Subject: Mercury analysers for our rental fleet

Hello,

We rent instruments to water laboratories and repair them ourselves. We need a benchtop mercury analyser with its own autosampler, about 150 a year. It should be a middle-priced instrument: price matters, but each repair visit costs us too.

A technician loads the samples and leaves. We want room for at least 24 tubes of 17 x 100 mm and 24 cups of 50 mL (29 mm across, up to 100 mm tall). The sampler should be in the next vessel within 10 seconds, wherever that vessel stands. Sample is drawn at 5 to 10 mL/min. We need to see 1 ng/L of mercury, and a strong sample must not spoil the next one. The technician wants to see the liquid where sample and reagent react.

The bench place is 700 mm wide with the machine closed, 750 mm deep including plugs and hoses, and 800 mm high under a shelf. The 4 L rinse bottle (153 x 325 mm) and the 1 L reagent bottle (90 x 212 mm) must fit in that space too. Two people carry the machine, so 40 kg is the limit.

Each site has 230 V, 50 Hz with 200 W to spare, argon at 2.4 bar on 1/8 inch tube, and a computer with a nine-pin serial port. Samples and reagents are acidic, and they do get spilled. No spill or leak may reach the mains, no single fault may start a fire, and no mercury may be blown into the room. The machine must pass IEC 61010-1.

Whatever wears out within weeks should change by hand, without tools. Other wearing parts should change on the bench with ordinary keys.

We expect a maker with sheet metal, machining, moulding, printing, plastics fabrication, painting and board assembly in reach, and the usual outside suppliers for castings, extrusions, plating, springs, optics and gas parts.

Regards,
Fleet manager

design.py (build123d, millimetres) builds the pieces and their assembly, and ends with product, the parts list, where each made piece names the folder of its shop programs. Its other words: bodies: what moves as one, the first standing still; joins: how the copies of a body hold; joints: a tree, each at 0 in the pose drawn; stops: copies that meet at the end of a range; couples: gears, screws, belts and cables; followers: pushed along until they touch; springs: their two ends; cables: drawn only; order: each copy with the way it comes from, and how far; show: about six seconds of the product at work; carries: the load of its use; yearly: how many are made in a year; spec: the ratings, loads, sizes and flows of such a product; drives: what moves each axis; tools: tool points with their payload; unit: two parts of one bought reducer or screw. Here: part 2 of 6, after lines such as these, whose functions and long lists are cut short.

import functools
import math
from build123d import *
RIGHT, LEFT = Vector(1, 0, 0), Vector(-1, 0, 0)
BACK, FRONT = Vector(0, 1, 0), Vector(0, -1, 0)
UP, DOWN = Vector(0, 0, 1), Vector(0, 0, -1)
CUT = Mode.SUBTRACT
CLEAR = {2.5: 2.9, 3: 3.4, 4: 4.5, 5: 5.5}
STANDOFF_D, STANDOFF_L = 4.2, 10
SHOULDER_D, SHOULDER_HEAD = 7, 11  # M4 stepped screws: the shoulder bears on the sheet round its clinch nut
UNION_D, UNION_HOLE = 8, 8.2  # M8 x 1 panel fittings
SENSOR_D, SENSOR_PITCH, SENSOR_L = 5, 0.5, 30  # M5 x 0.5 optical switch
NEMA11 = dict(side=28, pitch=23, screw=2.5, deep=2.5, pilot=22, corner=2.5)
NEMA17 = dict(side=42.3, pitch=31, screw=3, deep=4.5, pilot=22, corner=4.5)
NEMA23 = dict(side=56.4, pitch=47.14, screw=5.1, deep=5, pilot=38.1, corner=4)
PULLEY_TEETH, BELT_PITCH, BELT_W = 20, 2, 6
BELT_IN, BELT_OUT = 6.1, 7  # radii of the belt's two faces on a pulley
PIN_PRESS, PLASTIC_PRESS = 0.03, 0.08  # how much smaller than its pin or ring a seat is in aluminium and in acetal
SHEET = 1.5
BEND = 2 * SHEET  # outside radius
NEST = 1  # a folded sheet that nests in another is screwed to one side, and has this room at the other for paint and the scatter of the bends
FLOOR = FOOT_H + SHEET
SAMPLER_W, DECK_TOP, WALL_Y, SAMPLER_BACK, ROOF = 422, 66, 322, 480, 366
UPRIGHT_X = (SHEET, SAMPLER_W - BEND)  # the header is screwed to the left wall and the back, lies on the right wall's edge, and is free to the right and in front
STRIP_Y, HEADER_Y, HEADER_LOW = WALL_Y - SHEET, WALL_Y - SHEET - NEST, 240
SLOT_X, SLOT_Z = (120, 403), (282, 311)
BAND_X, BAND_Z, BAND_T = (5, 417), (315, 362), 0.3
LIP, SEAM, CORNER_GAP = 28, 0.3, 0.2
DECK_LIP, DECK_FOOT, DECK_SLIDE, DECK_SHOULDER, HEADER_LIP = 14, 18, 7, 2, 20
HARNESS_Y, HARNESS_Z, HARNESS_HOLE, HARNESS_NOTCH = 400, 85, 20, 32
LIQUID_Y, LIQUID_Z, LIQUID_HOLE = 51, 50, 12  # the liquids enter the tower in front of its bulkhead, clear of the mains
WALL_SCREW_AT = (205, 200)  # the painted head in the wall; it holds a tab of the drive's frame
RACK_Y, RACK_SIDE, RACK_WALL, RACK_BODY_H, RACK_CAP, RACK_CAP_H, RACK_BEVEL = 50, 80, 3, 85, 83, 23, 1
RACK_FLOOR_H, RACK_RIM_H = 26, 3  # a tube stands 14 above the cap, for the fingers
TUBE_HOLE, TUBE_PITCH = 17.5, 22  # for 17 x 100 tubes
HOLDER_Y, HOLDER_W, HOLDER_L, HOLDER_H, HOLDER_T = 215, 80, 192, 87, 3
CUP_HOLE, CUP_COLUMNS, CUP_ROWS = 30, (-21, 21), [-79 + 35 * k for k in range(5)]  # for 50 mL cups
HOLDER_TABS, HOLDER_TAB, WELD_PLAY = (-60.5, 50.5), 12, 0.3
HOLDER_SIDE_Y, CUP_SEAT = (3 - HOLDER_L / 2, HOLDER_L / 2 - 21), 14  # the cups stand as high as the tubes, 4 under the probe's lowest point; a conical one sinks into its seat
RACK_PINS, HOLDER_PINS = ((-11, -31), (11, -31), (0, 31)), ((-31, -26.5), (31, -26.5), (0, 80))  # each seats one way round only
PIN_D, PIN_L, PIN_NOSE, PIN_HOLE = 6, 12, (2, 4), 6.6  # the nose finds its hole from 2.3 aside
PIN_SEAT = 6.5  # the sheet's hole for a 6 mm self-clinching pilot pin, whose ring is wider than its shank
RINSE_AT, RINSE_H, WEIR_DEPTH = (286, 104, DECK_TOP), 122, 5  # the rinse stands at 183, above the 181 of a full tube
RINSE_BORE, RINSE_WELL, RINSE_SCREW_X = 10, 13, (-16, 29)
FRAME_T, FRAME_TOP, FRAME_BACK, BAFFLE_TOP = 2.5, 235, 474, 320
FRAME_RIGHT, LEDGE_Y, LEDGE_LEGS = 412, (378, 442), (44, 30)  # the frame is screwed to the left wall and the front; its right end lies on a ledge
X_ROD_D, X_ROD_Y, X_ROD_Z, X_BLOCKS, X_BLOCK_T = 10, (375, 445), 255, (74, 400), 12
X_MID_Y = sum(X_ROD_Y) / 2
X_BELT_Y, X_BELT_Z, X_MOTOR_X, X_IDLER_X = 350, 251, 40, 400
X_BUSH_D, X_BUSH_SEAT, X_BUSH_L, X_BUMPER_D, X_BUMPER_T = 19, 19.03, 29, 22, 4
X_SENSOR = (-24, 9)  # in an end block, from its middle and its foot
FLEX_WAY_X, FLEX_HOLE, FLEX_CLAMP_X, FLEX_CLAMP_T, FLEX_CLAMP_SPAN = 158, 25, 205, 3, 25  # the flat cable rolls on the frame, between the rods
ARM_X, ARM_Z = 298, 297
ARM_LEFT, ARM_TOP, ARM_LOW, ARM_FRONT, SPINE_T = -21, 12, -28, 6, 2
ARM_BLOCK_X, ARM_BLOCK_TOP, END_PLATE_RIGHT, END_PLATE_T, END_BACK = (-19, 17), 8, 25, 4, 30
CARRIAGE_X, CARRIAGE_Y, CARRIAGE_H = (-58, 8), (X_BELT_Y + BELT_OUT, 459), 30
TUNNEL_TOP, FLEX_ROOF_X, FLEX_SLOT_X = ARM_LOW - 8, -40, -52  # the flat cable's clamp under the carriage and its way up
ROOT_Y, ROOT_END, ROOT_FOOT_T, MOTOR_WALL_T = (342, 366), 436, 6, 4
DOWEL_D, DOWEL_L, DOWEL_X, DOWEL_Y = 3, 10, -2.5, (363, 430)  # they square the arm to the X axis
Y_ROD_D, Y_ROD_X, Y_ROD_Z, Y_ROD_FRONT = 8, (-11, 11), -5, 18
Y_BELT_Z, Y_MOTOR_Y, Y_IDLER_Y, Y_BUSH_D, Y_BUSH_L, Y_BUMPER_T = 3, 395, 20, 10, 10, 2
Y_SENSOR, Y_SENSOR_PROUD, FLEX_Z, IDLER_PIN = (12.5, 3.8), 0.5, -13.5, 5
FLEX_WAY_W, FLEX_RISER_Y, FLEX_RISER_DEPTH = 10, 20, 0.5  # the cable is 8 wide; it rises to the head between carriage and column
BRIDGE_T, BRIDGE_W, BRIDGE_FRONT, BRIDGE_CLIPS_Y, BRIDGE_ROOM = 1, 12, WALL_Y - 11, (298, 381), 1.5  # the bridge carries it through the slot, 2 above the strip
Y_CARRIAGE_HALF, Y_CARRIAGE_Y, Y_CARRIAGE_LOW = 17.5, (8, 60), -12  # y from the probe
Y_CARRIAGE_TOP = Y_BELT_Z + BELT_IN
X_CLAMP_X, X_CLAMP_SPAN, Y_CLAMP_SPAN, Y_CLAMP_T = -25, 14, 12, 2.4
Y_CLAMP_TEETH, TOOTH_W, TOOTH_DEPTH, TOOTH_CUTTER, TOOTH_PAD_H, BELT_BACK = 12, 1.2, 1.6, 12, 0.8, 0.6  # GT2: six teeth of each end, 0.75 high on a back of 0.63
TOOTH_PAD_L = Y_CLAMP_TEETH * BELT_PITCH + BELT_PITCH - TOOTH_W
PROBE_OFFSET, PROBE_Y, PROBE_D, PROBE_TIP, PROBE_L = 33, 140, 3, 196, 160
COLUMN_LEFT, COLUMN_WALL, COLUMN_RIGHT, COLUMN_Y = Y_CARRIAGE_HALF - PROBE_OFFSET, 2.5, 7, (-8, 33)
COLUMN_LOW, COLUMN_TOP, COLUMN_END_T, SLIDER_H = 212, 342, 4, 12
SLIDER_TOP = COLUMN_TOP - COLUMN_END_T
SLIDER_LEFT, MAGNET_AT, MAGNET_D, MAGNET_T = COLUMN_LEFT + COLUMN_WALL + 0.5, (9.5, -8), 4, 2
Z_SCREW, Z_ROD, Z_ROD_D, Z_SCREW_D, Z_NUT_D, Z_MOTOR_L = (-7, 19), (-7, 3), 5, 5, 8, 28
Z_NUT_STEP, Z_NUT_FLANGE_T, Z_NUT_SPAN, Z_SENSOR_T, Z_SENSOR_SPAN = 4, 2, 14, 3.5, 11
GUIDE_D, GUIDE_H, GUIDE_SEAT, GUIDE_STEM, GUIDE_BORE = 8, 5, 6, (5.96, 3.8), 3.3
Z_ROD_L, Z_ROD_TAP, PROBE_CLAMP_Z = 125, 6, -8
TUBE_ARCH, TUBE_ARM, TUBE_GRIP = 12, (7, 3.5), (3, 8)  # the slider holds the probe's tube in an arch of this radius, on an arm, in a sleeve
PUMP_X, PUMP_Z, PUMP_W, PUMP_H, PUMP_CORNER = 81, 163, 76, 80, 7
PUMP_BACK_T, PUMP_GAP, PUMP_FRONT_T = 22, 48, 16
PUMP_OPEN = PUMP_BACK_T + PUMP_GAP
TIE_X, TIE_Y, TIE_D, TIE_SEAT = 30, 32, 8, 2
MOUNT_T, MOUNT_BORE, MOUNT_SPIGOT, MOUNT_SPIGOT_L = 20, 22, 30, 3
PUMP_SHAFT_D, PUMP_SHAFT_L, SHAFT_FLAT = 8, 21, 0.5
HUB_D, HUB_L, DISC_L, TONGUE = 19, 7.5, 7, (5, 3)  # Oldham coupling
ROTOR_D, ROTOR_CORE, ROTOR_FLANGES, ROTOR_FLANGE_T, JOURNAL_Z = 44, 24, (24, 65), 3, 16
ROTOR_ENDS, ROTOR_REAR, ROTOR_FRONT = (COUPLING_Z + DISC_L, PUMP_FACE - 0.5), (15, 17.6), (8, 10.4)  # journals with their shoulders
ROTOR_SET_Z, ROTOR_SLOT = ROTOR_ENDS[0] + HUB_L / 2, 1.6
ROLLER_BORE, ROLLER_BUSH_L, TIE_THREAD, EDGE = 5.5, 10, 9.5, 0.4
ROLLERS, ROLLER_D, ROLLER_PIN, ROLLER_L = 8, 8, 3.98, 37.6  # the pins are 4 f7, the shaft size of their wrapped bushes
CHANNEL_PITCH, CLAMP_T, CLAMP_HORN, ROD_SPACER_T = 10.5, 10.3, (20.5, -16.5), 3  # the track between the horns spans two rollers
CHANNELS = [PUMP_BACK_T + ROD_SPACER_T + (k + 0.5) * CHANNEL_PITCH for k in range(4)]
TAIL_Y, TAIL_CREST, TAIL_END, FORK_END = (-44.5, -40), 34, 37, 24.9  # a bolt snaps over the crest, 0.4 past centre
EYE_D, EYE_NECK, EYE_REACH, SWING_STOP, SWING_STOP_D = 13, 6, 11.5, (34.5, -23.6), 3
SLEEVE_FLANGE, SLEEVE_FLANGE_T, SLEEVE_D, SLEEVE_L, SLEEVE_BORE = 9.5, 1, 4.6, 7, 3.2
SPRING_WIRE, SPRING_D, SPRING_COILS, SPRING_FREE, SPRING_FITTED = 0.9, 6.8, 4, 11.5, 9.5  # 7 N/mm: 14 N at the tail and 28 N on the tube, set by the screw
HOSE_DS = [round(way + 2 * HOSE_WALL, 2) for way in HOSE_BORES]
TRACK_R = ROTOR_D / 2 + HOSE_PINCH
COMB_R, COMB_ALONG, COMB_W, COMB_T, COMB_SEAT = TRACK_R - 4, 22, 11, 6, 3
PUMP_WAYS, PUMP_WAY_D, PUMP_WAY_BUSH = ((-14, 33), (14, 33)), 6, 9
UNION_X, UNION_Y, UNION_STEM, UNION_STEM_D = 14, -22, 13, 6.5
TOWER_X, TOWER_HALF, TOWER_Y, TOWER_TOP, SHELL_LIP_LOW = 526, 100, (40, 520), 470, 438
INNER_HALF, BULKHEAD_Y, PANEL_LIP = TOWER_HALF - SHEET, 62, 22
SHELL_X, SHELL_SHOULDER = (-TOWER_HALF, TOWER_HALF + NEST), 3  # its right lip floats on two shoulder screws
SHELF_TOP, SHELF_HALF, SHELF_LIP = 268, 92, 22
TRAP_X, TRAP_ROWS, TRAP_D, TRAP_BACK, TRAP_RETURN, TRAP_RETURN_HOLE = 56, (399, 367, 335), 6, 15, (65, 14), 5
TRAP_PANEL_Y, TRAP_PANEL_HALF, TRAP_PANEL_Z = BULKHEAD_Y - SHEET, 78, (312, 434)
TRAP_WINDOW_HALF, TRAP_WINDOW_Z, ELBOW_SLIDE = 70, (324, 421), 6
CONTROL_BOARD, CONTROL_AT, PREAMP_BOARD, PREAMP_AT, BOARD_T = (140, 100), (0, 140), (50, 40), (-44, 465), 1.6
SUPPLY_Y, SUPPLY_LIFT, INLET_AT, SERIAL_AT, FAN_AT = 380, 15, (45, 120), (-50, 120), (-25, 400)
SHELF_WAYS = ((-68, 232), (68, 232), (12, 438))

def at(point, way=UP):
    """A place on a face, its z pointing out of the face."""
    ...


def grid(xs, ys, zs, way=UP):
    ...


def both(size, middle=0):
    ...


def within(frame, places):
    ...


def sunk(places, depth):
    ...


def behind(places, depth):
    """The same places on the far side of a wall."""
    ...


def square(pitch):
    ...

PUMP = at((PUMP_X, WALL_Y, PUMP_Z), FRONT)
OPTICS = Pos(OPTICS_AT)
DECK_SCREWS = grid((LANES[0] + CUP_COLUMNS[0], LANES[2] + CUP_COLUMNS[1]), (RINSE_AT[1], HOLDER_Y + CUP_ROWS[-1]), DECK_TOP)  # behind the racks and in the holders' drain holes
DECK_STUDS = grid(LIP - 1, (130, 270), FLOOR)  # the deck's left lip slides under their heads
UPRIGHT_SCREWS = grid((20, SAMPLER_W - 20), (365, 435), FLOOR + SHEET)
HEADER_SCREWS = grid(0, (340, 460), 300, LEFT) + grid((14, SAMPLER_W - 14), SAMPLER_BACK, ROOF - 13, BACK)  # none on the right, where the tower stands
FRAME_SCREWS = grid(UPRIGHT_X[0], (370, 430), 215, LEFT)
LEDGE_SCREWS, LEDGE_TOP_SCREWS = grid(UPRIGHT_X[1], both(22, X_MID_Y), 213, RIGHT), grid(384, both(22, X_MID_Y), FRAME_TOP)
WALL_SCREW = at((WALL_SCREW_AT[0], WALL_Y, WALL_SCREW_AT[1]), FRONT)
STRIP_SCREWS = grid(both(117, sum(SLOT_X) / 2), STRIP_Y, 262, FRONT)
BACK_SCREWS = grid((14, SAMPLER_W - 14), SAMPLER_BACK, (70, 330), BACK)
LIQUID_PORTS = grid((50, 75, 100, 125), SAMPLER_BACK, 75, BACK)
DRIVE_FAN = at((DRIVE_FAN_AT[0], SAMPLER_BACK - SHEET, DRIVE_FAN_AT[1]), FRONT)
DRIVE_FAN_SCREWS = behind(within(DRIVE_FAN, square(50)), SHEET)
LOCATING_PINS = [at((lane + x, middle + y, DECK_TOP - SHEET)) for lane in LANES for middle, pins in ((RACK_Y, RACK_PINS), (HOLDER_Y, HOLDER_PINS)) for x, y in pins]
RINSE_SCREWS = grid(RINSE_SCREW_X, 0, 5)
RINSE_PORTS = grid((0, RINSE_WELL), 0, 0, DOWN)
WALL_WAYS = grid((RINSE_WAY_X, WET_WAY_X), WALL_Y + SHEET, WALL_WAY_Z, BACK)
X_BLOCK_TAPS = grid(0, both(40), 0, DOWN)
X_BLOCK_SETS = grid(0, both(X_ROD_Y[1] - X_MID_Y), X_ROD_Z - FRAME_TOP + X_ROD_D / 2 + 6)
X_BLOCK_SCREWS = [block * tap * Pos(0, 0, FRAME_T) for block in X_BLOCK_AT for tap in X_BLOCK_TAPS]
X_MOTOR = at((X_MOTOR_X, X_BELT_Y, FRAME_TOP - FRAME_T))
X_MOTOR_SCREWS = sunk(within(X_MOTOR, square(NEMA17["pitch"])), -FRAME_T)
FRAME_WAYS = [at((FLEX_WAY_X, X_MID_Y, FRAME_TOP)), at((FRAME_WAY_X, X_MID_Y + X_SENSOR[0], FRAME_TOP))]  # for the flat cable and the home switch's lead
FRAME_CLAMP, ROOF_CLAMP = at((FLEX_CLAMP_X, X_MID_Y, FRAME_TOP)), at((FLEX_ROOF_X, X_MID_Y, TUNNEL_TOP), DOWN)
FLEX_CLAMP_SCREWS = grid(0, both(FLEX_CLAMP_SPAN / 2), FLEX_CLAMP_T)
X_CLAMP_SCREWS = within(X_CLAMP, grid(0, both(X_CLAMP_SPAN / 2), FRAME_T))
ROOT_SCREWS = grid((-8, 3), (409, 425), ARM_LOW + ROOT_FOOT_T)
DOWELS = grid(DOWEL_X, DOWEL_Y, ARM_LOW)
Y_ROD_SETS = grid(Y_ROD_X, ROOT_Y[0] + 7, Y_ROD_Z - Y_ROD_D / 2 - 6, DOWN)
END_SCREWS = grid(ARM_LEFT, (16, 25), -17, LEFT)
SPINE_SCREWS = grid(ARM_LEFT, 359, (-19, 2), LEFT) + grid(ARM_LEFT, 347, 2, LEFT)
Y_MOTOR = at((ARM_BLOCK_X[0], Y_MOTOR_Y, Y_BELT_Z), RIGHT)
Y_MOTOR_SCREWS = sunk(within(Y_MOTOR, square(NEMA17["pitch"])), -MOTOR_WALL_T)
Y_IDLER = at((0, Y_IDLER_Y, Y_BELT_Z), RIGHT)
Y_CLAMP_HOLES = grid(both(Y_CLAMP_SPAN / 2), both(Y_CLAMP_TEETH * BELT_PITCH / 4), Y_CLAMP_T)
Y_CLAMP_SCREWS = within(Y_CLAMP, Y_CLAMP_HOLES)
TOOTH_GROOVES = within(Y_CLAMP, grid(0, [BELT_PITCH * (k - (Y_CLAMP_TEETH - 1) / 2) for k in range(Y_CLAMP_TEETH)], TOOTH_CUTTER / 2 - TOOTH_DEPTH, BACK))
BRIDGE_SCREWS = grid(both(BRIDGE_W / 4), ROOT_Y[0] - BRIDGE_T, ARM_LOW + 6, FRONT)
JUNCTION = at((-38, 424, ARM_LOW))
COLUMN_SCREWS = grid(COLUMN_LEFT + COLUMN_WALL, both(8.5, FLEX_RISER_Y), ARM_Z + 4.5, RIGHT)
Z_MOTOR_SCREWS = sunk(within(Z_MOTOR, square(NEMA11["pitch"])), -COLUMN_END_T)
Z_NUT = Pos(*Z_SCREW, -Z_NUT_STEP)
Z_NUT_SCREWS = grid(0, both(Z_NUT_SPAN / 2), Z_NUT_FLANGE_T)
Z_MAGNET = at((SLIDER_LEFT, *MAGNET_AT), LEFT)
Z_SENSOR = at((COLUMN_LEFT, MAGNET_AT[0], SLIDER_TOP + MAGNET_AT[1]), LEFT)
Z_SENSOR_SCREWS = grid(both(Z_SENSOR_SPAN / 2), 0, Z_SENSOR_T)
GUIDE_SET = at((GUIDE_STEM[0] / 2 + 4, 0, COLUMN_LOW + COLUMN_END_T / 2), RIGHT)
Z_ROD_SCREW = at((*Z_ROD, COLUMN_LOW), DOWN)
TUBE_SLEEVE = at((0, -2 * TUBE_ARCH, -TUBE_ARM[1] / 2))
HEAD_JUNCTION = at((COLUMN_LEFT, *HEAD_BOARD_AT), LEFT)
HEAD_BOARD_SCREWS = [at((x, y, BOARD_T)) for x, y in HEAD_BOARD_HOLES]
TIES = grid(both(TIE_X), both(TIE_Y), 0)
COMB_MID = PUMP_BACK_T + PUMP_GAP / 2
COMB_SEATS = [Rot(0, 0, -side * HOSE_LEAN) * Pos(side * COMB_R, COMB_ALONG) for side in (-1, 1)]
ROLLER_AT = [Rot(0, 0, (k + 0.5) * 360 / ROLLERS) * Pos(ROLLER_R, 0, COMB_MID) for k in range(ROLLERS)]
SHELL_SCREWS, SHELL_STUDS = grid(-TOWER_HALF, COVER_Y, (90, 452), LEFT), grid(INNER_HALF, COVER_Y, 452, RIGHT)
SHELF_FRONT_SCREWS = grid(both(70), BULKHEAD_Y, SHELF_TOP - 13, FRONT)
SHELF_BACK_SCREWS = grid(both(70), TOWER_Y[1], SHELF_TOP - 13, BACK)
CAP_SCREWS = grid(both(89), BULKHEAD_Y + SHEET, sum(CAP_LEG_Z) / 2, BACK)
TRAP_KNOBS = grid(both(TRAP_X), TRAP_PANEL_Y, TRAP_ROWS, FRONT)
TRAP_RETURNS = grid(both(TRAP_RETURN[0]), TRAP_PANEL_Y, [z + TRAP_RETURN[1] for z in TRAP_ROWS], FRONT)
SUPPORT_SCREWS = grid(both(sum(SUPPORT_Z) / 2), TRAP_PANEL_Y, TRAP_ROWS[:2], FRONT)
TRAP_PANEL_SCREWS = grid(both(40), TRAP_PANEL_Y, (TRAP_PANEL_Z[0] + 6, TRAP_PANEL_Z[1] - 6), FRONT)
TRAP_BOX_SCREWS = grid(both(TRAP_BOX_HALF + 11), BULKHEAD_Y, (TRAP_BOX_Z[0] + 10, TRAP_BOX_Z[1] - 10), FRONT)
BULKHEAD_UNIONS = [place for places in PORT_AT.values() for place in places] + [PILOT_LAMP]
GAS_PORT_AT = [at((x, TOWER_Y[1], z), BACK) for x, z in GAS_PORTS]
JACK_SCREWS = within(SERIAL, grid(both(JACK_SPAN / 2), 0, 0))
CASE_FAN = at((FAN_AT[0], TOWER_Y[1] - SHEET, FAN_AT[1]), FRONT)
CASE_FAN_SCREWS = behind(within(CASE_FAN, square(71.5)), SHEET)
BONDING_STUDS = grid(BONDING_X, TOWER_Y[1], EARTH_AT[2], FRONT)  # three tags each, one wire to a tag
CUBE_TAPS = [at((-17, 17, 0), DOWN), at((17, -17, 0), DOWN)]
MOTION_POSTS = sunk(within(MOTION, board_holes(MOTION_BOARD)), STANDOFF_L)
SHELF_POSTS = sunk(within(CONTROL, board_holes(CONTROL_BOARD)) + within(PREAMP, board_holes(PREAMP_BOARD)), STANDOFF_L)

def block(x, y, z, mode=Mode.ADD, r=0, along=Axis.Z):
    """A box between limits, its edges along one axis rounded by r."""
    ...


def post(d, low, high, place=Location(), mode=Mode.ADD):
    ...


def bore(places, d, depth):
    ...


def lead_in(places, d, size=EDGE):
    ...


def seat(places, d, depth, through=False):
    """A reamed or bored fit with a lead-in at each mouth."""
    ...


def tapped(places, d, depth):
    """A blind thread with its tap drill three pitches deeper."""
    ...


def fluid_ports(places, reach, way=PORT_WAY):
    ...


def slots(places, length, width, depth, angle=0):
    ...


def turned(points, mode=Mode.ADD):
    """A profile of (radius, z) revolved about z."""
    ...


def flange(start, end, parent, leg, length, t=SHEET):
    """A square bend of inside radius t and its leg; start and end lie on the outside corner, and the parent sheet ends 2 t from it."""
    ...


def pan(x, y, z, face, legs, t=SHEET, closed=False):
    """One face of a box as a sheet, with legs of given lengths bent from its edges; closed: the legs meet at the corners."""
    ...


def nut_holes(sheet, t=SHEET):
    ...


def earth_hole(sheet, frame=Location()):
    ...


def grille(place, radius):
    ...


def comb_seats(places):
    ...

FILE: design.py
def make_deck():
    drop = DECK_TOP - FLOOR
    with BuildPart() as deck:
        pan((0, SAMPLER_W), (0, WALL_Y), (FLOOR, DECK_TOP), UP, [(LEFT, drop - BEND), (RIGHT, drop - BEND), (FRONT, drop - SEAM), (BACK, DECK_LIP)], closed=True)
        for x, inward, lip in ((0, RIGHT, LIP), (SAMPLER_W, LEFT, DECK_FOOT)):  # lips that stand on the plinth
            flange((x, 70, FLOOR), (x, 300, FLOOR), UP, inward, lip)
        slots([stud * Pos(DECK_SLIDE / 2, 0, SHEET) for stud in DECK_STUDS], SHOULDER_D + 1 + DECK_SLIDE, SHOULDER_D + 1, SHEET)
        nut_holes("Deck")
        bore(sunk(LOCATING_PINS, -SHEET), PIN_SEAT, SHEET)
        bore(DECK_SCREWS, CLEAR[4], SHEET)
        block(both(5, SAMPLER_W), both(LIQUID_HOLE / 2, LIQUID_Y), (0, LIQUID_Z + LIQUID_HOLE / 2), CUT, 5, Axis.X)  # an open notch: the deck lifts off over the tubes
        bore(behind(within(Pos(RINSE_AT), RINSE_PORTS), 0), 10, SHEET)
    return deck.part


def make_upright():
    sides, rear, top = UPRIGHT_X, SAMPLER_BACK - SHEET, ROOF - BEND
    with BuildPart() as upright:
        pan(sides, (WALL_Y, rear), (FLOOR + BEND, top), FRONT, [(side, rear - WALL_Y - BEND) for side in (LEFT, RIGHT)])
        for x, inward in zip(sides, (RIGHT, LEFT)):  # lips for the plinth, the back and the header
            flange((x, 352, FLOOR), (x, 448, FLOOR), UP, inward, LIP)
            flange((x, rear, 50), (x, rear, ROOF - 5), FRONT, inward, PANEL_LIP)
        block((sides[1] - SHEET, sides[1]), (WALL_Y + 8, rear - 8), (top, ROOF - SHEET))  # the roof lies on this edge
        block((SLOT_X[0] - 2, SLOT_X[1] + 2), both(5, WALL_Y), (SLOT_Z[0] - 2, ROOF + 20), CUT, 3, Axis.Y)  # the arm is lowered into this notch
        nut_holes("Upright")
        bore(UPRIGHT_SCREWS + FRAME_SCREWS + LEDGE_SCREWS + [WALL_SCREW], CLEAR[4], SHEET)
        bore([PUMP], MOUNT_SPIGOT + 1, SHEET)
        bore(within(PUMP, square(NEMA23["pitch"])), CLEAR[5], SHEET)
        bore([PUMP * Pos(way) for way in PUMP_WAYS], PUMP_WAY_BUSH + 0.5, SHEET)
        bore(WALL_WAYS, LIQUID_HOLE, SHEET)
        slots([at((ARM_X + X_CLAMP_X, WALL_Y, X_BELT_Z), FRONT)], X_CLAMP_SPAN + 5, 5, SHEET, 90)  # behind the strip: a key reaches the belt clamp
        bore([at((sides[1], HARNESS_Y, HARNESS_Z), RIGHT)], HARNESS_HOLE, SHEET)
    return upright.part


def make_header():
    drop = ROOF - HEADER_LOW
    with BuildPart() as header:
        pan((0, SAMPLER_W), (HEADER_Y, SAMPLER_BACK), (HEADER_LOW, ROOF), UP, [(LEFT, drop), (RIGHT, drop), (FRONT, drop), (BACK, HEADER_LIP)], closed=True)
        block(SLOT_X, both(5, HEADER_Y), (HEADER_LOW - 10, SLOT_Z[1]), CUT, 1, Axis.Y)
        bore(HEADER_SCREWS, CLEAR[4], SHEET)
    return header.part


def make_name_band():
    with BuildPart() as band:
        block(BAND_X, (HEADER_Y - BAND_T, HEADER_Y), BAND_Z, r=1, along=Axis.Y)
    return band.part


def make_slot_strip():
    with BuildPart() as strip:
        block((SLOT_X[0] + SEAM, SLOT_X[1] - SEAM), (STRIP_Y, WALL_Y), (HEADER_LOW, SLOT_Z[0]), r=1, along=Axis.Y)
        bore(STRIP_SCREWS, CLEAR[3], SHEET)
    return strip.part


def make_sampler_back():
    with BuildPart() as back:
        block((UPRIGHT_X[0] + SEAM, UPRIGHT_X[1] - SEAM), (SAMPLER_BACK - SHEET, SAMPLER_BACK), (FLOOR + 1, ROOF - HEADER_LIP - SEAM), r=2, along=Axis.Y)
        bore(BACK_SCREWS + DRIVE_FAN_SCREWS, CLEAR[4], SHEET)
        bore(LIQUID_PORTS, UNION_HOLE, SHEET)
        grille(behind([DRIVE_FAN], SHEET)[0], 27)
        slots(grid([160 + 15 * k for k in range(14)], SAMPLER_BACK, 115, BACK), 60, 4, SHEET, 90)  # the fan's air leaves here
    return back.part


# ---------------------------------------------------------------- racks, cup holders and rinse cup

RACK_INSIDE = RACK_SIDE / 2 - RACK_WALL
TUBE_PLACES = grid((-TUBE_PITCH, 0, TUBE_PITCH), (-TUBE_PITCH, 0, TUBE_PITCH), 0)


def make_rack_body():
    with BuildPart() as body:
        block(both(RACK_SIDE / 2), both(RACK_SIDE / 2), (0, RACK_BODY_H), r=RACK_WALL + 1)
        block(both(RACK_INSIDE), both(RACK_INSIDE), (0, RACK_BODY_H), CUT, 1)
    return body.part


def make_rack_cap():
    with BuildPart() as cap:
        block(both(RACK_CAP / 2), both(RACK_CAP / 2), (0, RACK_CAP_H), r=2)
        chamfer(cap.edges().group_by(Axis.Z)[-1], RACK_BEVEL)
        block(both(RACK_INSIDE - WELD_PLAY), both(RACK_INSIDE - WELD_PLAY), (-4, 0), r=2)  # spigot
        bore(sunk(TUBE_PLACES, -RACK_CAP_H), TUBE_HOLE, RACK_CAP_H + 4)
    return cap.part


def make_rack_floor():
    with BuildPart() as floor:
        block(both(RACK_SIDE / 2), both(RACK_SIDE / 2), (0, RACK_RIM_H), r=RACK_WALL + 1)  # the body stands on this rim
        block(both(RACK_INSIDE - WELD_PLAY), both(RACK_INSIDE - WELD_PLAY), (RACK_RIM_H, RACK_FLOOR_H), r=2)
        bore(sunk(TUBE_PLACES, -RACK_FLOOR_H), 4, RACK_FLOOR_H)  # drains
        lead_in(sunk(TUBE_PLACES, -RACK_FLOOR_H), 4, 2)  # seats
        sockets = [at((x, y, 0), DOWN) for x, y in RACK_PINS]
        bore(sockets, PIN_HOLE, PIN_L)
        lead_in(sockets, PIN_HOLE, 1.5)
    return floor.part


def holder_plate(hole):
    """Outline of a cup holder's top or base: the cut corner shows which way round it stands."""
    half_w, half_l = HOLDER_W / 2, HOLDER_L / 2
    with BuildSketch() as plate:
        Polygon((-half_w, -half_l), (half_w, -half_l), (half_w, half_l), (-half_w + 10, half_l), (-half_w, half_l - 18), align=None)
        fillet(plate.vertices(), 2)
        with Locations(*[(x, y) for x in CUP_COLUMNS for y in CUP_ROWS]):
            Circle(hole / 2, mode=CUT)
        with Locations(*[(x, y) for x in both(half_w) for y in HOLDER_TABS]):
            Rectangle(2 * HOLDER_T, HOLDER_TAB + 2 * WELD_PLAY, mode=CUT)
    return plate.sketch


def make_holder_top():
    with BuildPart() as top:
        extrude(holder_plate(CUP_HOLE), amount=HOLDER_T)
    return top.part


def make_holder_base():
    with BuildPart() as base:
        extrude(holder_plate(10), amount=HOLDER_T)
        bore([at((x, y, HOLDER_T)) for x, y in HOLDER_PINS], PIN_HOLE, HOLDER_T)
    return base.part


def make_holder_floor():
    with BuildPart() as floor:
        block(both(HOLDER_W / 2 - HOLDER_T), HOLDER_SIDE_Y, (0, HOLDER_T), r=2)
        for y in HOLDER_TABS:
            block(both(HOLDER_W / 2), both(HOLDER_TAB / 2, y), (0, HOLDER_T))
        bore(grid(CUP_COLUMNS, CUP_ROWS, HOLDER_T), CUP_SEAT, HOLDER_T)
    return floor.part


def make_holder_side():
    with BuildPart() as side:
        block(both(HOLDER_T / 2), HOLDER_SIDE_Y, (HOLDER_T, HOLDER_H - HOLDER_T))
        for y in HOLDER_TABS:
            block(both(HOLDER_T / 2), both(HOLDER_TAB / 2, y), (0, HOLDER_H))
            block(both(HOLDER_T), both(HOLDER_TAB / 2 + WELD_PLAY, y), (RACK_FLOOR_H - HOLDER_T, RACK_FLOOR_H + 2 * WELD_PLAY), CUT)  # takes a tab of the floor
        block(both(HOLDER_T), (-70, 52), (RACK_FLOOR_H + 8, HOLDER_H - 22), CUT, 10, Axis.X)
    return side.part


def make_rinse_cup():
    with BuildPart() as cup:
        ears, stem = (RINSE_SCREW_X[0] - 7, RINSE_SCREW_X[1] + 7), (-8, RINSE_WELL + 8)
        with BuildSketch(Plane.XZ) as outline:
            Polygon((ears[0], 0), (ears[1], 0), (ears[1], 5), (stem[1], 5), (stem[1], RINSE_H), (stem[0], RINSE_H), (stem[0], 5), (ears[0], 5), align=None)
            fillet(outline.vertices().filter_by(lambda v: v.X in stem), 3.2)
        extrude(amount=10, both=True)
        bore(grid((0, RINSE_WELL), 0, RINSE_H), RINSE_BORE, RINSE_H - 13)
        slots([at((RINSE_WELL / 2, 0, RINSE_H))], RINSE_WELL + 6, 6, WEIR_DEPTH)  # the rinse spills over this weir into the drain
        fluid_ports(RINSE_PORTS, 14)
        bore(RINSE_SCREWS, CLEAR[5], 5)  # wide, so that the cup can be set under the probe
    return cup.part


# ---------------------------------------------------------------- X drive

def make_x_frame():
    left, front, bend = UPRIGHT_X[0] + SHEET, WALL_Y + SHEET, 2 * FRAME_T
    flat_x, flat_z = (left + bend, FRAME_RIGHT), (FRAME_TOP - FRAME_T, FRAME_TOP)
    with BuildPart() as frame:
        block(flat_x, (front + bend, FRAME_BACK - bend), flat_z)
        flange((left, 354, FRAME_TOP), (left, 446, FRAME_TOP), RIGHT, DOWN, 32, FRAME_T)
        flange(*[(x, front, FRAME_TOP) for x in both(15, WALL_SCREW_AT[0])], BACK, DOWN, FRAME_TOP - WALL_SCREW_AT[1] + 10, FRAME_T)
        flange((SLOT_X[0] - 40, FRAME_BACK, flat_z[0]), (flat_x[1], FRAME_BACK, flat_z[0]), FRONT, UP, BAFFLE_TOP - flat_z[0], FRAME_T)  # baffle behind the slot
        nut_holes("X frame", FRAME_T)
        bore(X_BLOCK_SCREWS, CLEAR[4], FRAME_T)
        slots(LEDGE_TOP_SCREWS, CLEAR[4] + 2 * NEST, CLEAR[4], FRAME_T)
        bore(X_MOTOR_SCREWS, CLEAR[3], FRAME_T)
        bore(behind([X_MOTOR], 0), NEMA17["pilot"] + 0.2, FRAME_T)
        bore(behind(MOTION_POSTS, 0), STANDOFF_D, FRAME_T)
        slots([at((X_IDLER_X, X_BELT_Y, FRAME_TOP))], 11, CLEAR[5], FRAME_T)  # the idler slides here to tighten the belt
        bore(FRAME_WAYS[:1], FLEX_HOLE, FRAME_T)
        bore(FRAME_WAYS[1:], LIQUID_HOLE, FRAME_T)
    return frame.part


def make_frame_ledge():
    right, top, (reach, drop) = UPRIGHT_X[1] - SHEET, FRAME_TOP - FRAME_T, LEDGE_LEGS
    with BuildPart() as ledge:
        pan((right - reach, right), LEDGE_Y, (top - drop, top), UP, [(RIGHT, drop)], FRAME_T)
        nut_holes("Frame ledge", FRAME_T)
    return ledge.part


def make_x_end_block():
    rod_z = X_ROD_Z - FRAME_TOP
    with BuildPart() as end:
        block(both(X_BLOCK_T / 2), both(49), (0, rod_z + 12), r=3, along=Axis.X)
        seat(grid(X_BLOCK_T / 2, both(X_ROD_Y[1] - X_MID_Y), rod_z, RIGHT), X_ROD_D, X_BLOCK_T, through=True)
        bore([at((X_BLOCK_T / 2, *X_SENSOR), RIGHT)], SENSOR_D, X_BLOCK_T)
        bore(sunk(X_BLOCK_SETS, -1), 4, 12)
        tapped(X_BLOCK_TAPS, 4, 8.5)
    return end.part


def make_x_carriage():
    low, rod_z = ARM_LOW - CARRIAGE_H, X_ROD_Z - ARM_Z
    with BuildPart() as carriage:
        block(CARRIAGE_X, CARRIAGE_Y, (low, ARM_LOW))
        block(both(80), (X_ROD_Y[0] + 14, X_ROD_Y[1] - 14), (low - 10, TUNNEL_TOP), CUT)
        seat(grid(CARRIAGE_X[1], X_ROD_Y, rod_z, RIGHT), X_BUSH_SEAT, CARRIAGE_X[1] - CARRIAGE_X[0], through=True)
        bore(sunk(ROOT_SCREWS, ROOT_FOOT_T), 4, 8)
        bore(DOWELS, DOWEL_D - PIN_PRESS, DOWEL_L / 2)
        bore([JUNCTION * Pos(-14, 0, 0)] + within(ROOF_CLAMP, sunk(FLEX_CLAMP_SCREWS, FLEX_CLAMP_T)), 3, 8)
        slots([at((FLEX_SLOT_X, X_MID_Y, ARM_LOW))], 20, 4, 8, 90)
        tapped(sunk(X_CLAMP_SCREWS, FRAME_T + BELT_OUT - BELT_IN), 3, 5.5)
    return carriage.part


def make_x_belt_clamp():
    with BuildPart() as clamp:
        block(both(10), both(X_CLAMP_SPAN / 2 + 5), (0, FRAME_T), r=2)
        bore(grid(0, both(X_CLAMP_SPAN / 2), FRAME_T), CLEAR[3], FRAME_T)
    return clamp.part


# ---------------------------------------------------------------- arm

def make_arm_root():
    side, foot, wall_top, wall_y = Plane.YZ.offset(ARM_BLOCK_X[0]), ARM_LOW + ROOT_FOOT_T, Y_BELT_Z + 21, both(23, Y_MOTOR_Y)
    base = [(ROOT_Y[0], ARM_BLOCK_TOP), (ROOT_Y[0], ARM_LOW), (ROOT_END, ARM_LOW), (ROOT_END, foot)]
    with BuildPart() as root:
        with BuildSketch(side) as body:  # rod block and foot
            Polygon(*base, (ROOT_Y[1], foot), (ROOT_Y[1], ARM_BLOCK_TOP), align=None)
            fillet(body.vertices().filter_by(lambda v: (v.X, v.Y) == (ROOT_Y[1], foot)), 5.5)
        extrude(amount=ARM_BLOCK_X[1] - ARM_BLOCK_X[0])
        with BuildSketch(side) as wall:  # motor wall
            Polygon(*base, (wall_y[1], foot), (wall_y[1], wall_top), (wall_y[0], wall_top), (wall_y[0], ARM_BLOCK_TOP), align=None)
            fillet(wall.vertices().filter_by(lambda v: (v.X, v.Y) in ((wall_y[1], foot), (wall_y[0], ARM_BLOCK_TOP))), 5.5)
        extrude(amount=MOTOR_WALL_T)
        block(both(FLEX_WAY_W / 2), (ROOT_Y[0] - 1, ROOT_Y[1] + 1), (Y_CARRIAGE_LOW, ARM_BLOCK_TOP + 1), CUT)  # the belt's way; the flat cable lies on its floor
        seat(grid(Y_ROD_X, ROOT_Y[0], Y_ROD_Z, FRONT), Y_ROD_D, 20)
        tapped(sunk(BRIDGE_SCREWS, BRIDGE_T), 2.5, 6)
        bore([at((Y_SENSOR[0], ROOT_Y[0], Y_SENSOR[1]), FRONT)], SENSOR_D + 0.5, 12)
        bore([at((Y_SENSOR[0], ROOT_Y[1], Y_SENSOR[1]), BACK)], SENSOR_D, 12)
        bore(behind(DOWELS, 0), DOWEL_D + PIN_PRESS, ROOT_FOOT_T)
        bore(grid(Y_ROD_X, ROOT_Y[0] + 7, ARM_LOW, DOWN), 5.2, 10)
        bore(sunk(Y_ROD_SETS, -3), 4, 13)
        bore(ROOT_SCREWS, CLEAR[4], ROOT_FOOT_T)
        tapped(sunk(SPINE_SCREWS, SPINE_T), 3, 7)
        slots(sunk([Y_MOTOR], -MOTOR_WALL_T), NEMA17["pilot"] + 3.2, NEMA17["pilot"] + 0.2, MOTOR_WALL_T)  # the motor slides to tighten the belt
        slots(Y_MOTOR_SCREWS, CLEAR[3] + 3, CLEAR[3], MOTOR_WALL_T)
    return root.part


def make_arm_spine():
    front, bend = ARM_FRONT + END_PLATE_T, 2 * SPINE_T
    with BuildPart() as spine:
        block((ARM_LEFT, ARM_LEFT + SPINE_T), (front, ROOT_Y[1]), (ARM_LOW + bend, ARM_TOP - bend))
        flange((ARM_LEFT, front, ARM_TOP), (ARM_LEFT, ROOT_Y[1], ARM_TOP), DOWN, RIGHT, 11, SPINE_T)
        flange((ARM_LEFT, front, ARM_LOW), (ARM_LEFT, WALL_Y - 9, ARM_LOW), UP, RIGHT, 35, SPINE_T)  # trough for the flat cable
        block(both(5, ARM_LEFT), (WALL_Y - 6, WALL_Y + 16), (ARM_LOW - 10, Y_CARRIAGE_LOW), CUT, 3, Axis.X)  # neck that passes the slot
        bore(END_SCREWS + SPINE_SCREWS, CLEAR[3], SPINE_T)
    return spine.part


def make_cable_bridge():
    """The flat cable is taped to its top and runs down over its rounded nose."""
    (left, right), top, bend = both(BRIDGE_W / 2), Y_CARRIAGE_LOW, 2 * BRIDGE_T
    with BuildPart() as bridge:
        block((left, right), (BRIDGE_FRONT + bend, ROOT_Y[0] - bend), (top - BRIDGE_T, top))
        flange((left, BRIDGE_FRONT, top), (right, BRIDGE_FRONT, top), BACK, DOWN, 6, BRIDGE_T)
        flange((left, ROOT_Y[0], top), (right, ROOT_Y[0], top), FRONT, DOWN, 15, BRIDGE_T)
        bore(BRIDGE_SCREWS, CLEAR[2.5], BRIDGE_T)
    return bridge.part

def make_arm_end():
    plate = (ARM_FRONT, ARM_FRONT + END_PLATE_T)
    with BuildPart() as end:
        block((ARM_LEFT, END_PLATE_RIGHT), plate, (ARM_LOW - 1, ARM_TOP), r=1.5, along=Axis.Y)
        block(ARM_BLOCK_X, (plate[1], END_BACK), (ARM_LOW + 2 * SPINE_T, ARM_BLOCK_TOP), r=1, along=Axis.Y)
        block(both(5.1), (plate[1], END_BACK), (Y_BELT_Z - 10.5, ARM_TOP + 10), CUT, 3.5, Axis.Y)  # room for the idler
        block(both(FLEX_WAY_W / 2 + 1), (END_BACK - 6, END_BACK), (ARM_LOW - 10, Y_CARRIAGE_LOW), CUT, 3.5, Axis.Y)  # room for the flat cable's loop
        seat(grid(Y_ROD_X, END_BACK, Y_ROD_Z, BACK), Y_ROD_D, END_BACK - Y_ROD_FRONT + 2)
        seat(sunk([Y_IDLER], -ARM_BLOCK_X[1]), IDLER_PIN - PIN_PRESS, ARM_BLOCK_X[1] - ARM_BLOCK_X[0])
        tapped(sunk(END_SCREWS, SPINE_T), 3, 7)
    return end.part


def make_y_carriage():
    (front, rear), top = Y_CARRIAGE_Y, Y_CARRIAGE_TOP
    with BuildPart() as carriage:
        block(both(Y_CARRIAGE_HALF), Y_CARRIAGE_Y, (Y_CARRIAGE_LOW, top))
        block(both(Y_CARRIAGE_HALF), (front, rear - TOOTH_PAD_L), (top - TOOTH_PAD_H, top), CUT)  # the belt's teeth pass over this step
        with Locations(*TOOTH_GROOVES):  # and mesh with these grooves
            Cylinder(TOOTH_CUTTER / 2, TOOTH_W, mode=CUT)
        block(both(4.5), Y_CARRIAGE_Y, (Y_CARRIAGE_LOW, Y_BELT_Z - 4), CUT)  # the belt returns through here
        block(both(BRIDGE_W / 2 + 1), (FLEX_RISER_Y, rear + 10), (Y_CARRIAGE_LOW, Y_CARRIAGE_LOW + BRIDGE_ROOM), CUT, 4.5)  # it runs over the cable bridge
        seat(grid(Y_ROD_X, rear, Y_ROD_Z, BACK), Y_BUSH_D, rear - front, through=True)
        tapped(sunk(Y_CLAMP_SCREWS, Y_CLAMP_T), 2.5, 4.5)
        tapped(within(Pos(PROBE_OFFSET, 0, -ARM_Z), sunk(COLUMN_SCREWS, COLUMN_WALL)), 3, 6.5)
    return carriage.part


def make_y_belt_clamp():
    """It is screwed down metal on metal, and its channel keeps the belt's teeth in their grooves."""
    with BuildPart() as clamp:
        block(both(Y_CLAMP_SPAN / 2 + 3), both(Y_CLAMP_TEETH * BELT_PITCH / 2), (0, Y_CLAMP_T), r=2)
        block(both(BELT_W / 2 + 0.2), both(TOOTH_PAD_L), (0, BELT_BACK), CUT)
        bore(Y_CLAMP_HOLES, CLEAR[2.5], Y_CLAMP_T)
    return clamp.part


# ---------------------------------------------------------------- probe head

def make_z_column():
    inside, foot_top = COLUMN_LEFT + COLUMN_WALL, COLUMN_LOW + COLUMN_END_T
    with BuildPart() as column:
        block((COLUMN_LEFT, COLUMN_RIGHT), COLUMN_Y, (COLUMN_LOW, COLUMN_TOP))
        block((Z_SCREW[0] - NEMA11["side"] / 2, COLUMN_LEFT), COLUMN_Y, (SLIDER_TOP, COLUMN_TOP))
        block((inside, 20), (COLUMN_Y[0] + 3, 50), (foot_top, SLIDER_TOP), CUT, 3.5, Axis.X)
        block((-5, 20), both(50), (foot_top, SLIDER_TOP), CUT)  # the front wall stops short of the probe
        seat([at((*Z_SCREW, COLUMN_TOP))], NEMA11["pilot"] + 0.1, COLUMN_END_T)
        bore(Z_MOTOR_SCREWS, CLEAR[2.5], COLUMN_END_T)
        block((-2.5, 20), (-20, 3.5), (SLIDER_TOP, COLUMN_TOP), CUT)  # an open corner: the arch of the probe's tube goes down through here
        seat([at((*Z_ROD, COLUMN_TOP))], Z_ROD_D + PIN_PRESS, COLUMN_END_T)  # the rod slips through here and stands on the foot
        bore([Z_ROD_SCREW], CLEAR[3], COLUMN_END_T)  # its screw is tightened with the slider down, so that this can't bind
        bore([at((*Z_SCREW, foot_top))], Z_SCREW_D + 0.5, COLUMN_END_T)
        seat([at((0, 0, COLUMN_LOW), DOWN)], GUIDE_SEAT, COLUMN_END_T)
        bore(sunk([GUIDE_SET], -1), 2, 6)
        bore(within(Z_SENSOR, sunk(Z_SENSOR_SCREWS, Z_SENSOR_T)) + within(HEAD_JUNCTION, sunk(HEAD_BOARD_SCREWS, BOARD_T)), 2.5, COLUMN_WALL)
        block(both(FLEX_RISER_DEPTH, COLUMN_LEFT), both(FLEX_WAY_W / 2 - 0.5, FLEX_RISER_Y), (ARM_Z + Y_CARRIAGE_LOW - 5, ARM_Z + ARM_TOP + 1), CUT, 3, Axis.X)  # the flat cable's way
        bore(COLUMN_SCREWS, CLEAR[3], COLUMN_WALL)
        lead_in(COLUMN_SCREWS, CLEAR[3], 1.75)  # countersinks for ISO 10642
    return column.part


def make_z_slider():
    left, (front, rear), (arm_w, arm_t) = SLIDER_LEFT, both(Z_NUT_SPAN / 2 + 3.5, Z_SCREW[1]), TUBE_ARM
    with BuildPart() as slider:
        with BuildSketch(Plane.XY.offset(-SLIDER_H)) as outline:
            Polygon((left, -1.5), (-4.5, -1.5), (-4.5, -8), (5.5, -8), (5.5, 4.5), (1.5, 4.5), (1.5, rear), (left, rear), align=None)
            fillet(outline.vertices().filter_by(lambda v: v.Y > -8), 1.8)
        extrude(amount=SLIDER_H)
        block(both(arm_w / 2), (-2 * TUBE_ARCH - arm_w / 2, 0), (-arm_t, 0), r=3)
        bore(sunk([TUBE_SLEEVE], -arm_t / 2), TUBE_GRIP[0], arm_t)
        block(both(20), (front, rear + 1), (-Z_NUT_STEP, 1), CUT)  # room for the nut's flange
        seat([Z_NUT], Z_NUT_D + 0.3, SLIDER_H)  # the nut is screwed down where the lead screw puts it
        bore(within(Z_NUT, sunk(Z_NUT_SCREWS, Z_NUT_FLANGE_T)), 2.5, SLIDER_H)
        seat([at((*Z_ROD, 0))], Z_ROD_D + 0.2, SLIDER_H)
        seat([at((0, 0, 0))], PROBE_D + 0.1, SLIDER_H)
        tapped([at((0, -8, PROBE_CLAMP_Z), FRONT)], 3, 8)
        bore([Z_MAGNET], MAGNET_D - 0.1, MAGNET_T)  # the home switch feels its magnet through the column's wall
    return slider.part


def make_drip_guide():
    with BuildPart() as guide:
        hole, rim, stem, top = GUIDE_BORE / 2, GUIDE_D / 2, GUIDE_STEM[0] / 2, GUIDE_STEM[1]
        turned([(hole, -GUIDE_H), (rim - EDGE, -GUIDE_H), (rim, EDGE - GUIDE_H), (rim, 0), (stem, 0), (stem, top - EDGE), (stem - EDGE, top), (hole, top)])
    return guide.part


# ---------------------------------------------------------------- pump

def rod_seats(face, flip=False):
    """The tie rods' seats line the two plates up; the small hole takes the swing bolts' stop."""
    ties, stop = (behind(places, 0) if flip else places for places in (within(face, TIES), [face * Pos(SWING_STOP)]))
    seat(ties, TIE_D, TIE_SEAT)
    bore(stop, SWING_STOP_D + 0.1, COMB_SEAT)


def make_pump_back():
    with BuildPart() as plate:
        block(both(PUMP_W / 2), both(PUMP_H / 2), (0, PUMP_BACK_T), r=PUMP_CORNER)
        top = at((0, 0, PUMP_BACK_T))
        bore([top], 21.5, PUMP_BACK_T)
        seat([top], 24 - PLASTIC_PRESS, 5)  # seat of the 6802 bearing
        seat([at((0, 0, 0), DOWN)], MOUNT_SPIGOT, MOUNT_SPIGOT_L + 0.5)
        rod_seats(top)
        bore(behind(TIES, 0), CLEAR[4], PUMP_BACK_T)
        bore(behind(TIES, 0), 8, 8)
        comb_seats(sunk(COMB_SEATS, -PUMP_BACK_T))
        for way in PUMP_WAYS:  # bushes that lead the tubes through the wall
            post(PUMP_WAY_BUSH, -SHEET, 0, Pos(way))
        bore([top * Pos(way) for way in PUMP_WAYS], PUMP_WAY_D, PUMP_BACK_T + SHEET)
        tapped(behind(square(NEMA23["pitch"]), 0), 5, 15)
        bore([at((-PUMP_W / 2, 0, ROTOR_SET_Z), LEFT)], 5, PUMP_W / 2)  # reaches the rotor's set screw
    return plate.part


def make_pump_front():
    with BuildPart() as plate:
        block(both(PUMP_W / 2), both(PUMP_H / 2), (0, PUMP_FRONT_T), r=PUMP_CORNER)
        face = at((0, 0, PUMP_FRONT_T))
        bore([face], 9, PUMP_FRONT_T)
        bore([at((0, 0, 0), DOWN)], 13.5, 6)
        seat([at((0, 0, 0), DOWN)], 16 - PLASTIC_PRESS, 5.2)  # seat of the 688 bearing, deep enough that the tie rods don't load it
        comb_seats(behind(COMB_SEATS, 0))
        rod_seats(Location(), flip=True)
        bore([face], 30, 0.5)
        bore([face], 16, 1.5)
        bore(sunk(TIES, -PUMP_FRONT_T), CLEAR[4], PUMP_FRONT_T)
        bore(sunk(TIES, -PUMP_FRONT_T), 8, PUMP_FRONT_T - 10)
        slots([face * Pos(x, y) for x, y in ((0, 31), (0, -31), (-23, -7))], 10, 4, 3, 90)
        tapped([face * Pos(UNION_X, UNION_Y)], 3, 8)
        bore([face * Pos(UNION_X + UNION_STEM, UNION_Y)], UNION_STEM_D + 0.3, PUMP_FRONT_T)  # the union's stem passes here
    return plate.part


def make_motor_mount():
    rear = at((0, 0, -MOUNT_T), DOWN)
    with BuildPart() as mount:
        block(both(NEMA23["side"] / 2), both(NEMA23["side"] / 2), (-MOUNT_T, 0), r=4)
        post(MOUNT_SPIGOT - 0.05, 0, SHEET + MOUNT_SPIGOT_L)  # reaches through the wall into the pump
        bore([rear], MOUNT_BORE, MOUNT_T + SHEET + MOUNT_SPIGOT_L)
        seat([rear], NEMA23["pilot"] + 0.05, 2)  # NEMA 23 pilot
        bore(square(NEMA23["pitch"]), CLEAR[5], MOUNT_T)
    return mount.part


def make_pump_rotor():
    rim, core, (rear, front), t, stub = ROTOR_D / 2, ROTOR_CORE / 2, ROTOR_FLANGES, ROTOR_FLANGE_T, PUMP_SHAFT_D / 2
    (start, end), (journal, shoulder), (tip, collar) = ROTOR_ENDS, (d / 2 for d in ROTOR_REAR), (d / 2 for d in ROTOR_FRONT)
    with BuildPart() as rotor:
        turned([(0, start), (stub - EDGE, start), (stub, start + EDGE), (stub, JOURNAL_Z), (journal - EDGE, JOURNAL_Z), (journal, JOURNAL_Z + EDGE),
                (journal, PUMP_BACK_T), (shoulder, PUMP_BACK_T), (shoulder, rear), (rim, rear), (rim, rear + t), (core, rear + t), (core, front), (rim, front), (rim, front + t),
                (collar, front + t), (collar, PUMP_OPEN), (tip, PUMP_OPEN), (tip, end - EDGE), (tip - EDGE, end), (0, end)])
        block((-rim, SHAFT_FLAT - stub), both(stub), (start, start + HUB_L), CUT)  # flat for the coupling's set screw
        block(both(rim), both(ROTOR_SLOT / 2), (end - ROTOR_SLOT, end), CUT)  # a screwdriver turns it here while tubes are laid in
        bore(sunk(ROLLER_AT, COMB_MID - front - t), ROLLER_PIN - PIN_PRESS, front + t - rear)
    return rotor.part


def make_roller():
    r, hole, half = ROLLER_D / 2, ROLLER_BORE / 2, ROLLER_L / 2
    with BuildPart() as roller:
        turned([(hole + EDGE, -half), (r - EDGE, -half), (r, EDGE - half), (r, half - EDGE), (r - EDGE, half), (hole + EDGE, half), (hole, half - EDGE), (hole, EDGE - half)])
    return roller.part


def make_tie_rod():
    ends = (-TIE_SEAT, PUMP_GAP + TIE_SEAT)
    with BuildPart() as rod:
        post(TIE_D, *ends)
        chamfer(rod.edges().filter_by(GeomType.CIRCLE), EDGE)
        tapped([at((0, 0, ends[1])), at((0, 0, ends[0]), DOWN)], 4, TIE_THREAD)
    return rod.part


def make_swing_eye():
    with BuildPart() as eye:
        post(EYE_D, -CLAMP_T / 2, CLAMP_T / 2)
        block(both(EYE_NECK / 2), (-EYE_REACH, 0), both(EYE_NECK / 2))
        bore([at((0, 0, CLAMP_T / 2))], TIE_D + 0.2, CLAMP_T)
        bore([at((0, -EYE_REACH, 0), FRONT)], 3, EYE_REACH)
    return eye.part


def make_pressure_sleeve():
    hole, rim, stem, top = SLEEVE_BORE / 2, SLEEVE_FLANGE / 2, SLEEVE_D / 2, SLEEVE_FLANGE_T + SLEEVE_L
    with BuildPart() as sleeve:
        turned([(hole, 0), (rim - EDGE, 0), (rim, EDGE), (rim, SLEEVE_FLANGE_T), (stem, SLEEVE_FLANGE_T), (stem, top - EDGE / 2), (stem - EDGE / 2, top), (hole, top)])
    return sleeve.part


def make_clamp_spring():
    with BuildPart() as spring:
        post(SPRING_D, 0, SPRING_FITTED)
        post(SPRING_D - 2 * SPRING_WIRE, 0, SPRING_FITTED, mode=CUT)
    return spring.part


def make_tube_comb():
    with BuildPart() as comb:
        block(both(COMB_W / 2), both(COMB_T / 2), both(PUMP_GAP / 2 + COMB_SEAT - 0.1))
        for z, d in zip(CHANNELS, HOSE_DS):  # each tube's stop hooks behind a slot of its own size
            slots([at((COMB_W / 2, COMB_T / 2, z - COMB_MID), BACK)], 2 * (COMB_R + COMB_W / 2 - TRACK_R + d + 0.2), d + 0.4, COMB_T)
    return comb.part


def make_tube_clamp():
    (low, top), (horn_x, horn_y), heel = TAIL_Y, CLAMP_HORN, (-TIE_X - 8, -TIE_Y - 9)
    with BuildPart() as clamp:
        with BuildSketch(Plane.XY.offset(-CLAMP_T / 2)) as outline:
            Polygon(heel, (0, heel[1]), (horn_x, low), (TAIL_CREST, low), (TAIL_END, top - 0.5), (TAIL_END, top), (horn_x, top),
                    (horn_x, horn_y), (-horn_x, horn_y), (heel[0], -27), align=None)
            fillet(outline.vertices().filter_by(lambda v: v.Y < horn_y and v.X < TAIL_END), 2)
            Circle(TRACK_R, mode=CUT)
            with Locations((-TIE_X, -TIE_Y)):
                Circle(TIE_D / 2 + 0.1, mode=CUT)
        extrude(amount=CLAMP_T)
        slots([at((TAIL_END, low, 0), FRONT)], 2 * (TAIL_END - FORK_END), EYE_NECK + 0.4, top - low)  # fork for the swing bolt
    return clamp.part


# ---------------------------------------------------------------- tower

def tower_panel(y, face, right_lip=PANEL_LIP):
    pan(both(INNER_HALF), y, (FLOOR, TOWER_TOP - BEND), face, [(LEFT, PANEL_LIP), (RIGHT, right_lip), (DOWN, PANEL_LIP)])


def make_bulkhead():
    with BuildPart() as panel:
        tower_panel((BULKHEAD_Y, BULKHEAD_Y + PANEL_LIP), FRONT, 2 * PANEL_LIP)  # the right lip takes post and side panel
        nut_holes("Bulkhead")
        earth_hole("Bulkhead")
        bore(SHELF_FRONT_SCREWS + CAP_SCREWS, CLEAR[4], SHEET)
        bore(TRAP_BOX_SCREWS, CLEAR[3], SHEET)
        bore(BULKHEAD_UNIONS, UNION_HOLE, SHEET)
        block(both(TRAP_WINDOW_HALF), both(5, BULKHEAD_Y), TRAP_WINDOW_Z, CUT, 3, Axis.Y)
        slots(grid([10 * k for k in range(-6, 7)], BULKHEAD_Y, 454, FRONT), 16, 4, SHEET, 90)  # the traps' air leaves toward the vent cap
    return panel.part


def make_trap_panel():
    """Carries both traps and the membrane dryer, and comes out toward the door on the slack of their leads."""
    with BuildPart() as panel:
        block(both(TRAP_PANEL_HALF), (TRAP_PANEL_Y, BULKHEAD_Y), TRAP_PANEL_Z, r=3, along=Axis.Y)
        bore(TRAP_KNOBS[:3], UNION_HOLE, SHEET)
        slots([knob * Pos(ELBOW_SLIDE / 2, 0) for knob in TRAP_KNOBS[3:]], UNION_HOLE + ELBOW_SLIDE, UNION_HOLE, SHEET)  # an elbow slides off its trap
        bore(TRAP_RETURNS, TRAP_RETURN_HOLE, SHEET)
        bore(SUPPORT_SCREWS + TRAP_PANEL_SCREWS, CLEAR[3], SHEET)
    return panel.part


def make_tower_back():
    rear = TOWER_Y[1]
    with BuildPart() as panel:
        tower_panel((rear - PANEL_LIP, rear), BACK)
        nut_holes("Tower back")
        bore(SHELF_BACK_SCREWS + CASE_FAN_SCREWS, CLEAR[4], SHEET)
        bore(GAS_PORT_AT, UNION_HOLE, SHEET)
        earth_hole("Tower back")
        bore(behind(BONDING_STUDS, 0), 4, SHEET)
        bore(JACK_SCREWS, 3.1, SHEET)
        block(both(27.5 / 2, INLET_AT[0]), both(5, rear), both(47.5 / 2, INLET_AT[1]), CUT, 2, Axis.Y)  # IEC C14 inlet with switch and fuse
        block(both(9.6, SERIAL_AT[0]), both(5, rear), both(5.5, SERIAL_AT[1]), CUT, 2, Axis.Y)  # nine-pin D socket
        grille(behind([CASE_FAN], SHEET)[0], 37)
        slots(grid([10 * k for k in range(-7, 8)], rear, 190, BACK), 60, 4, SHEET, 90)
    return panel.part


def make_shelf():
    with BuildPart() as shelf:
        pan(both(SHELF_HALF), (BULKHEAD_Y + SHEET, TOWER_Y[1] - SHEET), (SHELF_TOP - SHELF_LIP, SHELF_TOP), UP, [(side, SHELF_LIP) for side in (LEFT, RIGHT, FRONT, BACK)])
        nut_holes("Shelf")
        earth_hole("Shelf")
        bore(behind(SHELF_POSTS, 0), STANDOFF_D, SHEET)
        bore(sunk(within(OPTICS, CUBE_TAPS), -SHEET), CLEAR[4], SHEET)
        bore([at((*way, SHELF_TOP)) for way in SHELF_WAYS], HARNESS_HOLE, SHEET)
    return shelf.part


def make_tower_shell():
    with BuildPart() as shell:
        pan(SHELL_X, TOWER_Y, (FLOOR, TOWER_TOP), UP, [(LEFT, TOWER_TOP - FLOOR - 1), (RIGHT, TOWER_TOP - SHELL_LIP_LOW)])
        bore(SHELL_SCREWS, CLEAR[4], SHEET)
        bore(sunk(SHELL_STUDS, -NEST - SHEET), SHOULDER_D + 0.6, SHEET)
        earth_hole("Tower shell")
        wall, half = both(5, -TOWER_HALF), HARNESS_NOTCH / 2  # open notches: the shell lifts off over harness and tubes
        block(wall, both(half, HARNESS_Y), (0, HARNESS_Z + half), CUT, 10, Axis.X)
        block(wall, (0, BULKHEAD_Y), (0, LIQUID_Z + LIQUID_HOLE), CUT, 5, Axis.X)
    return shell.part
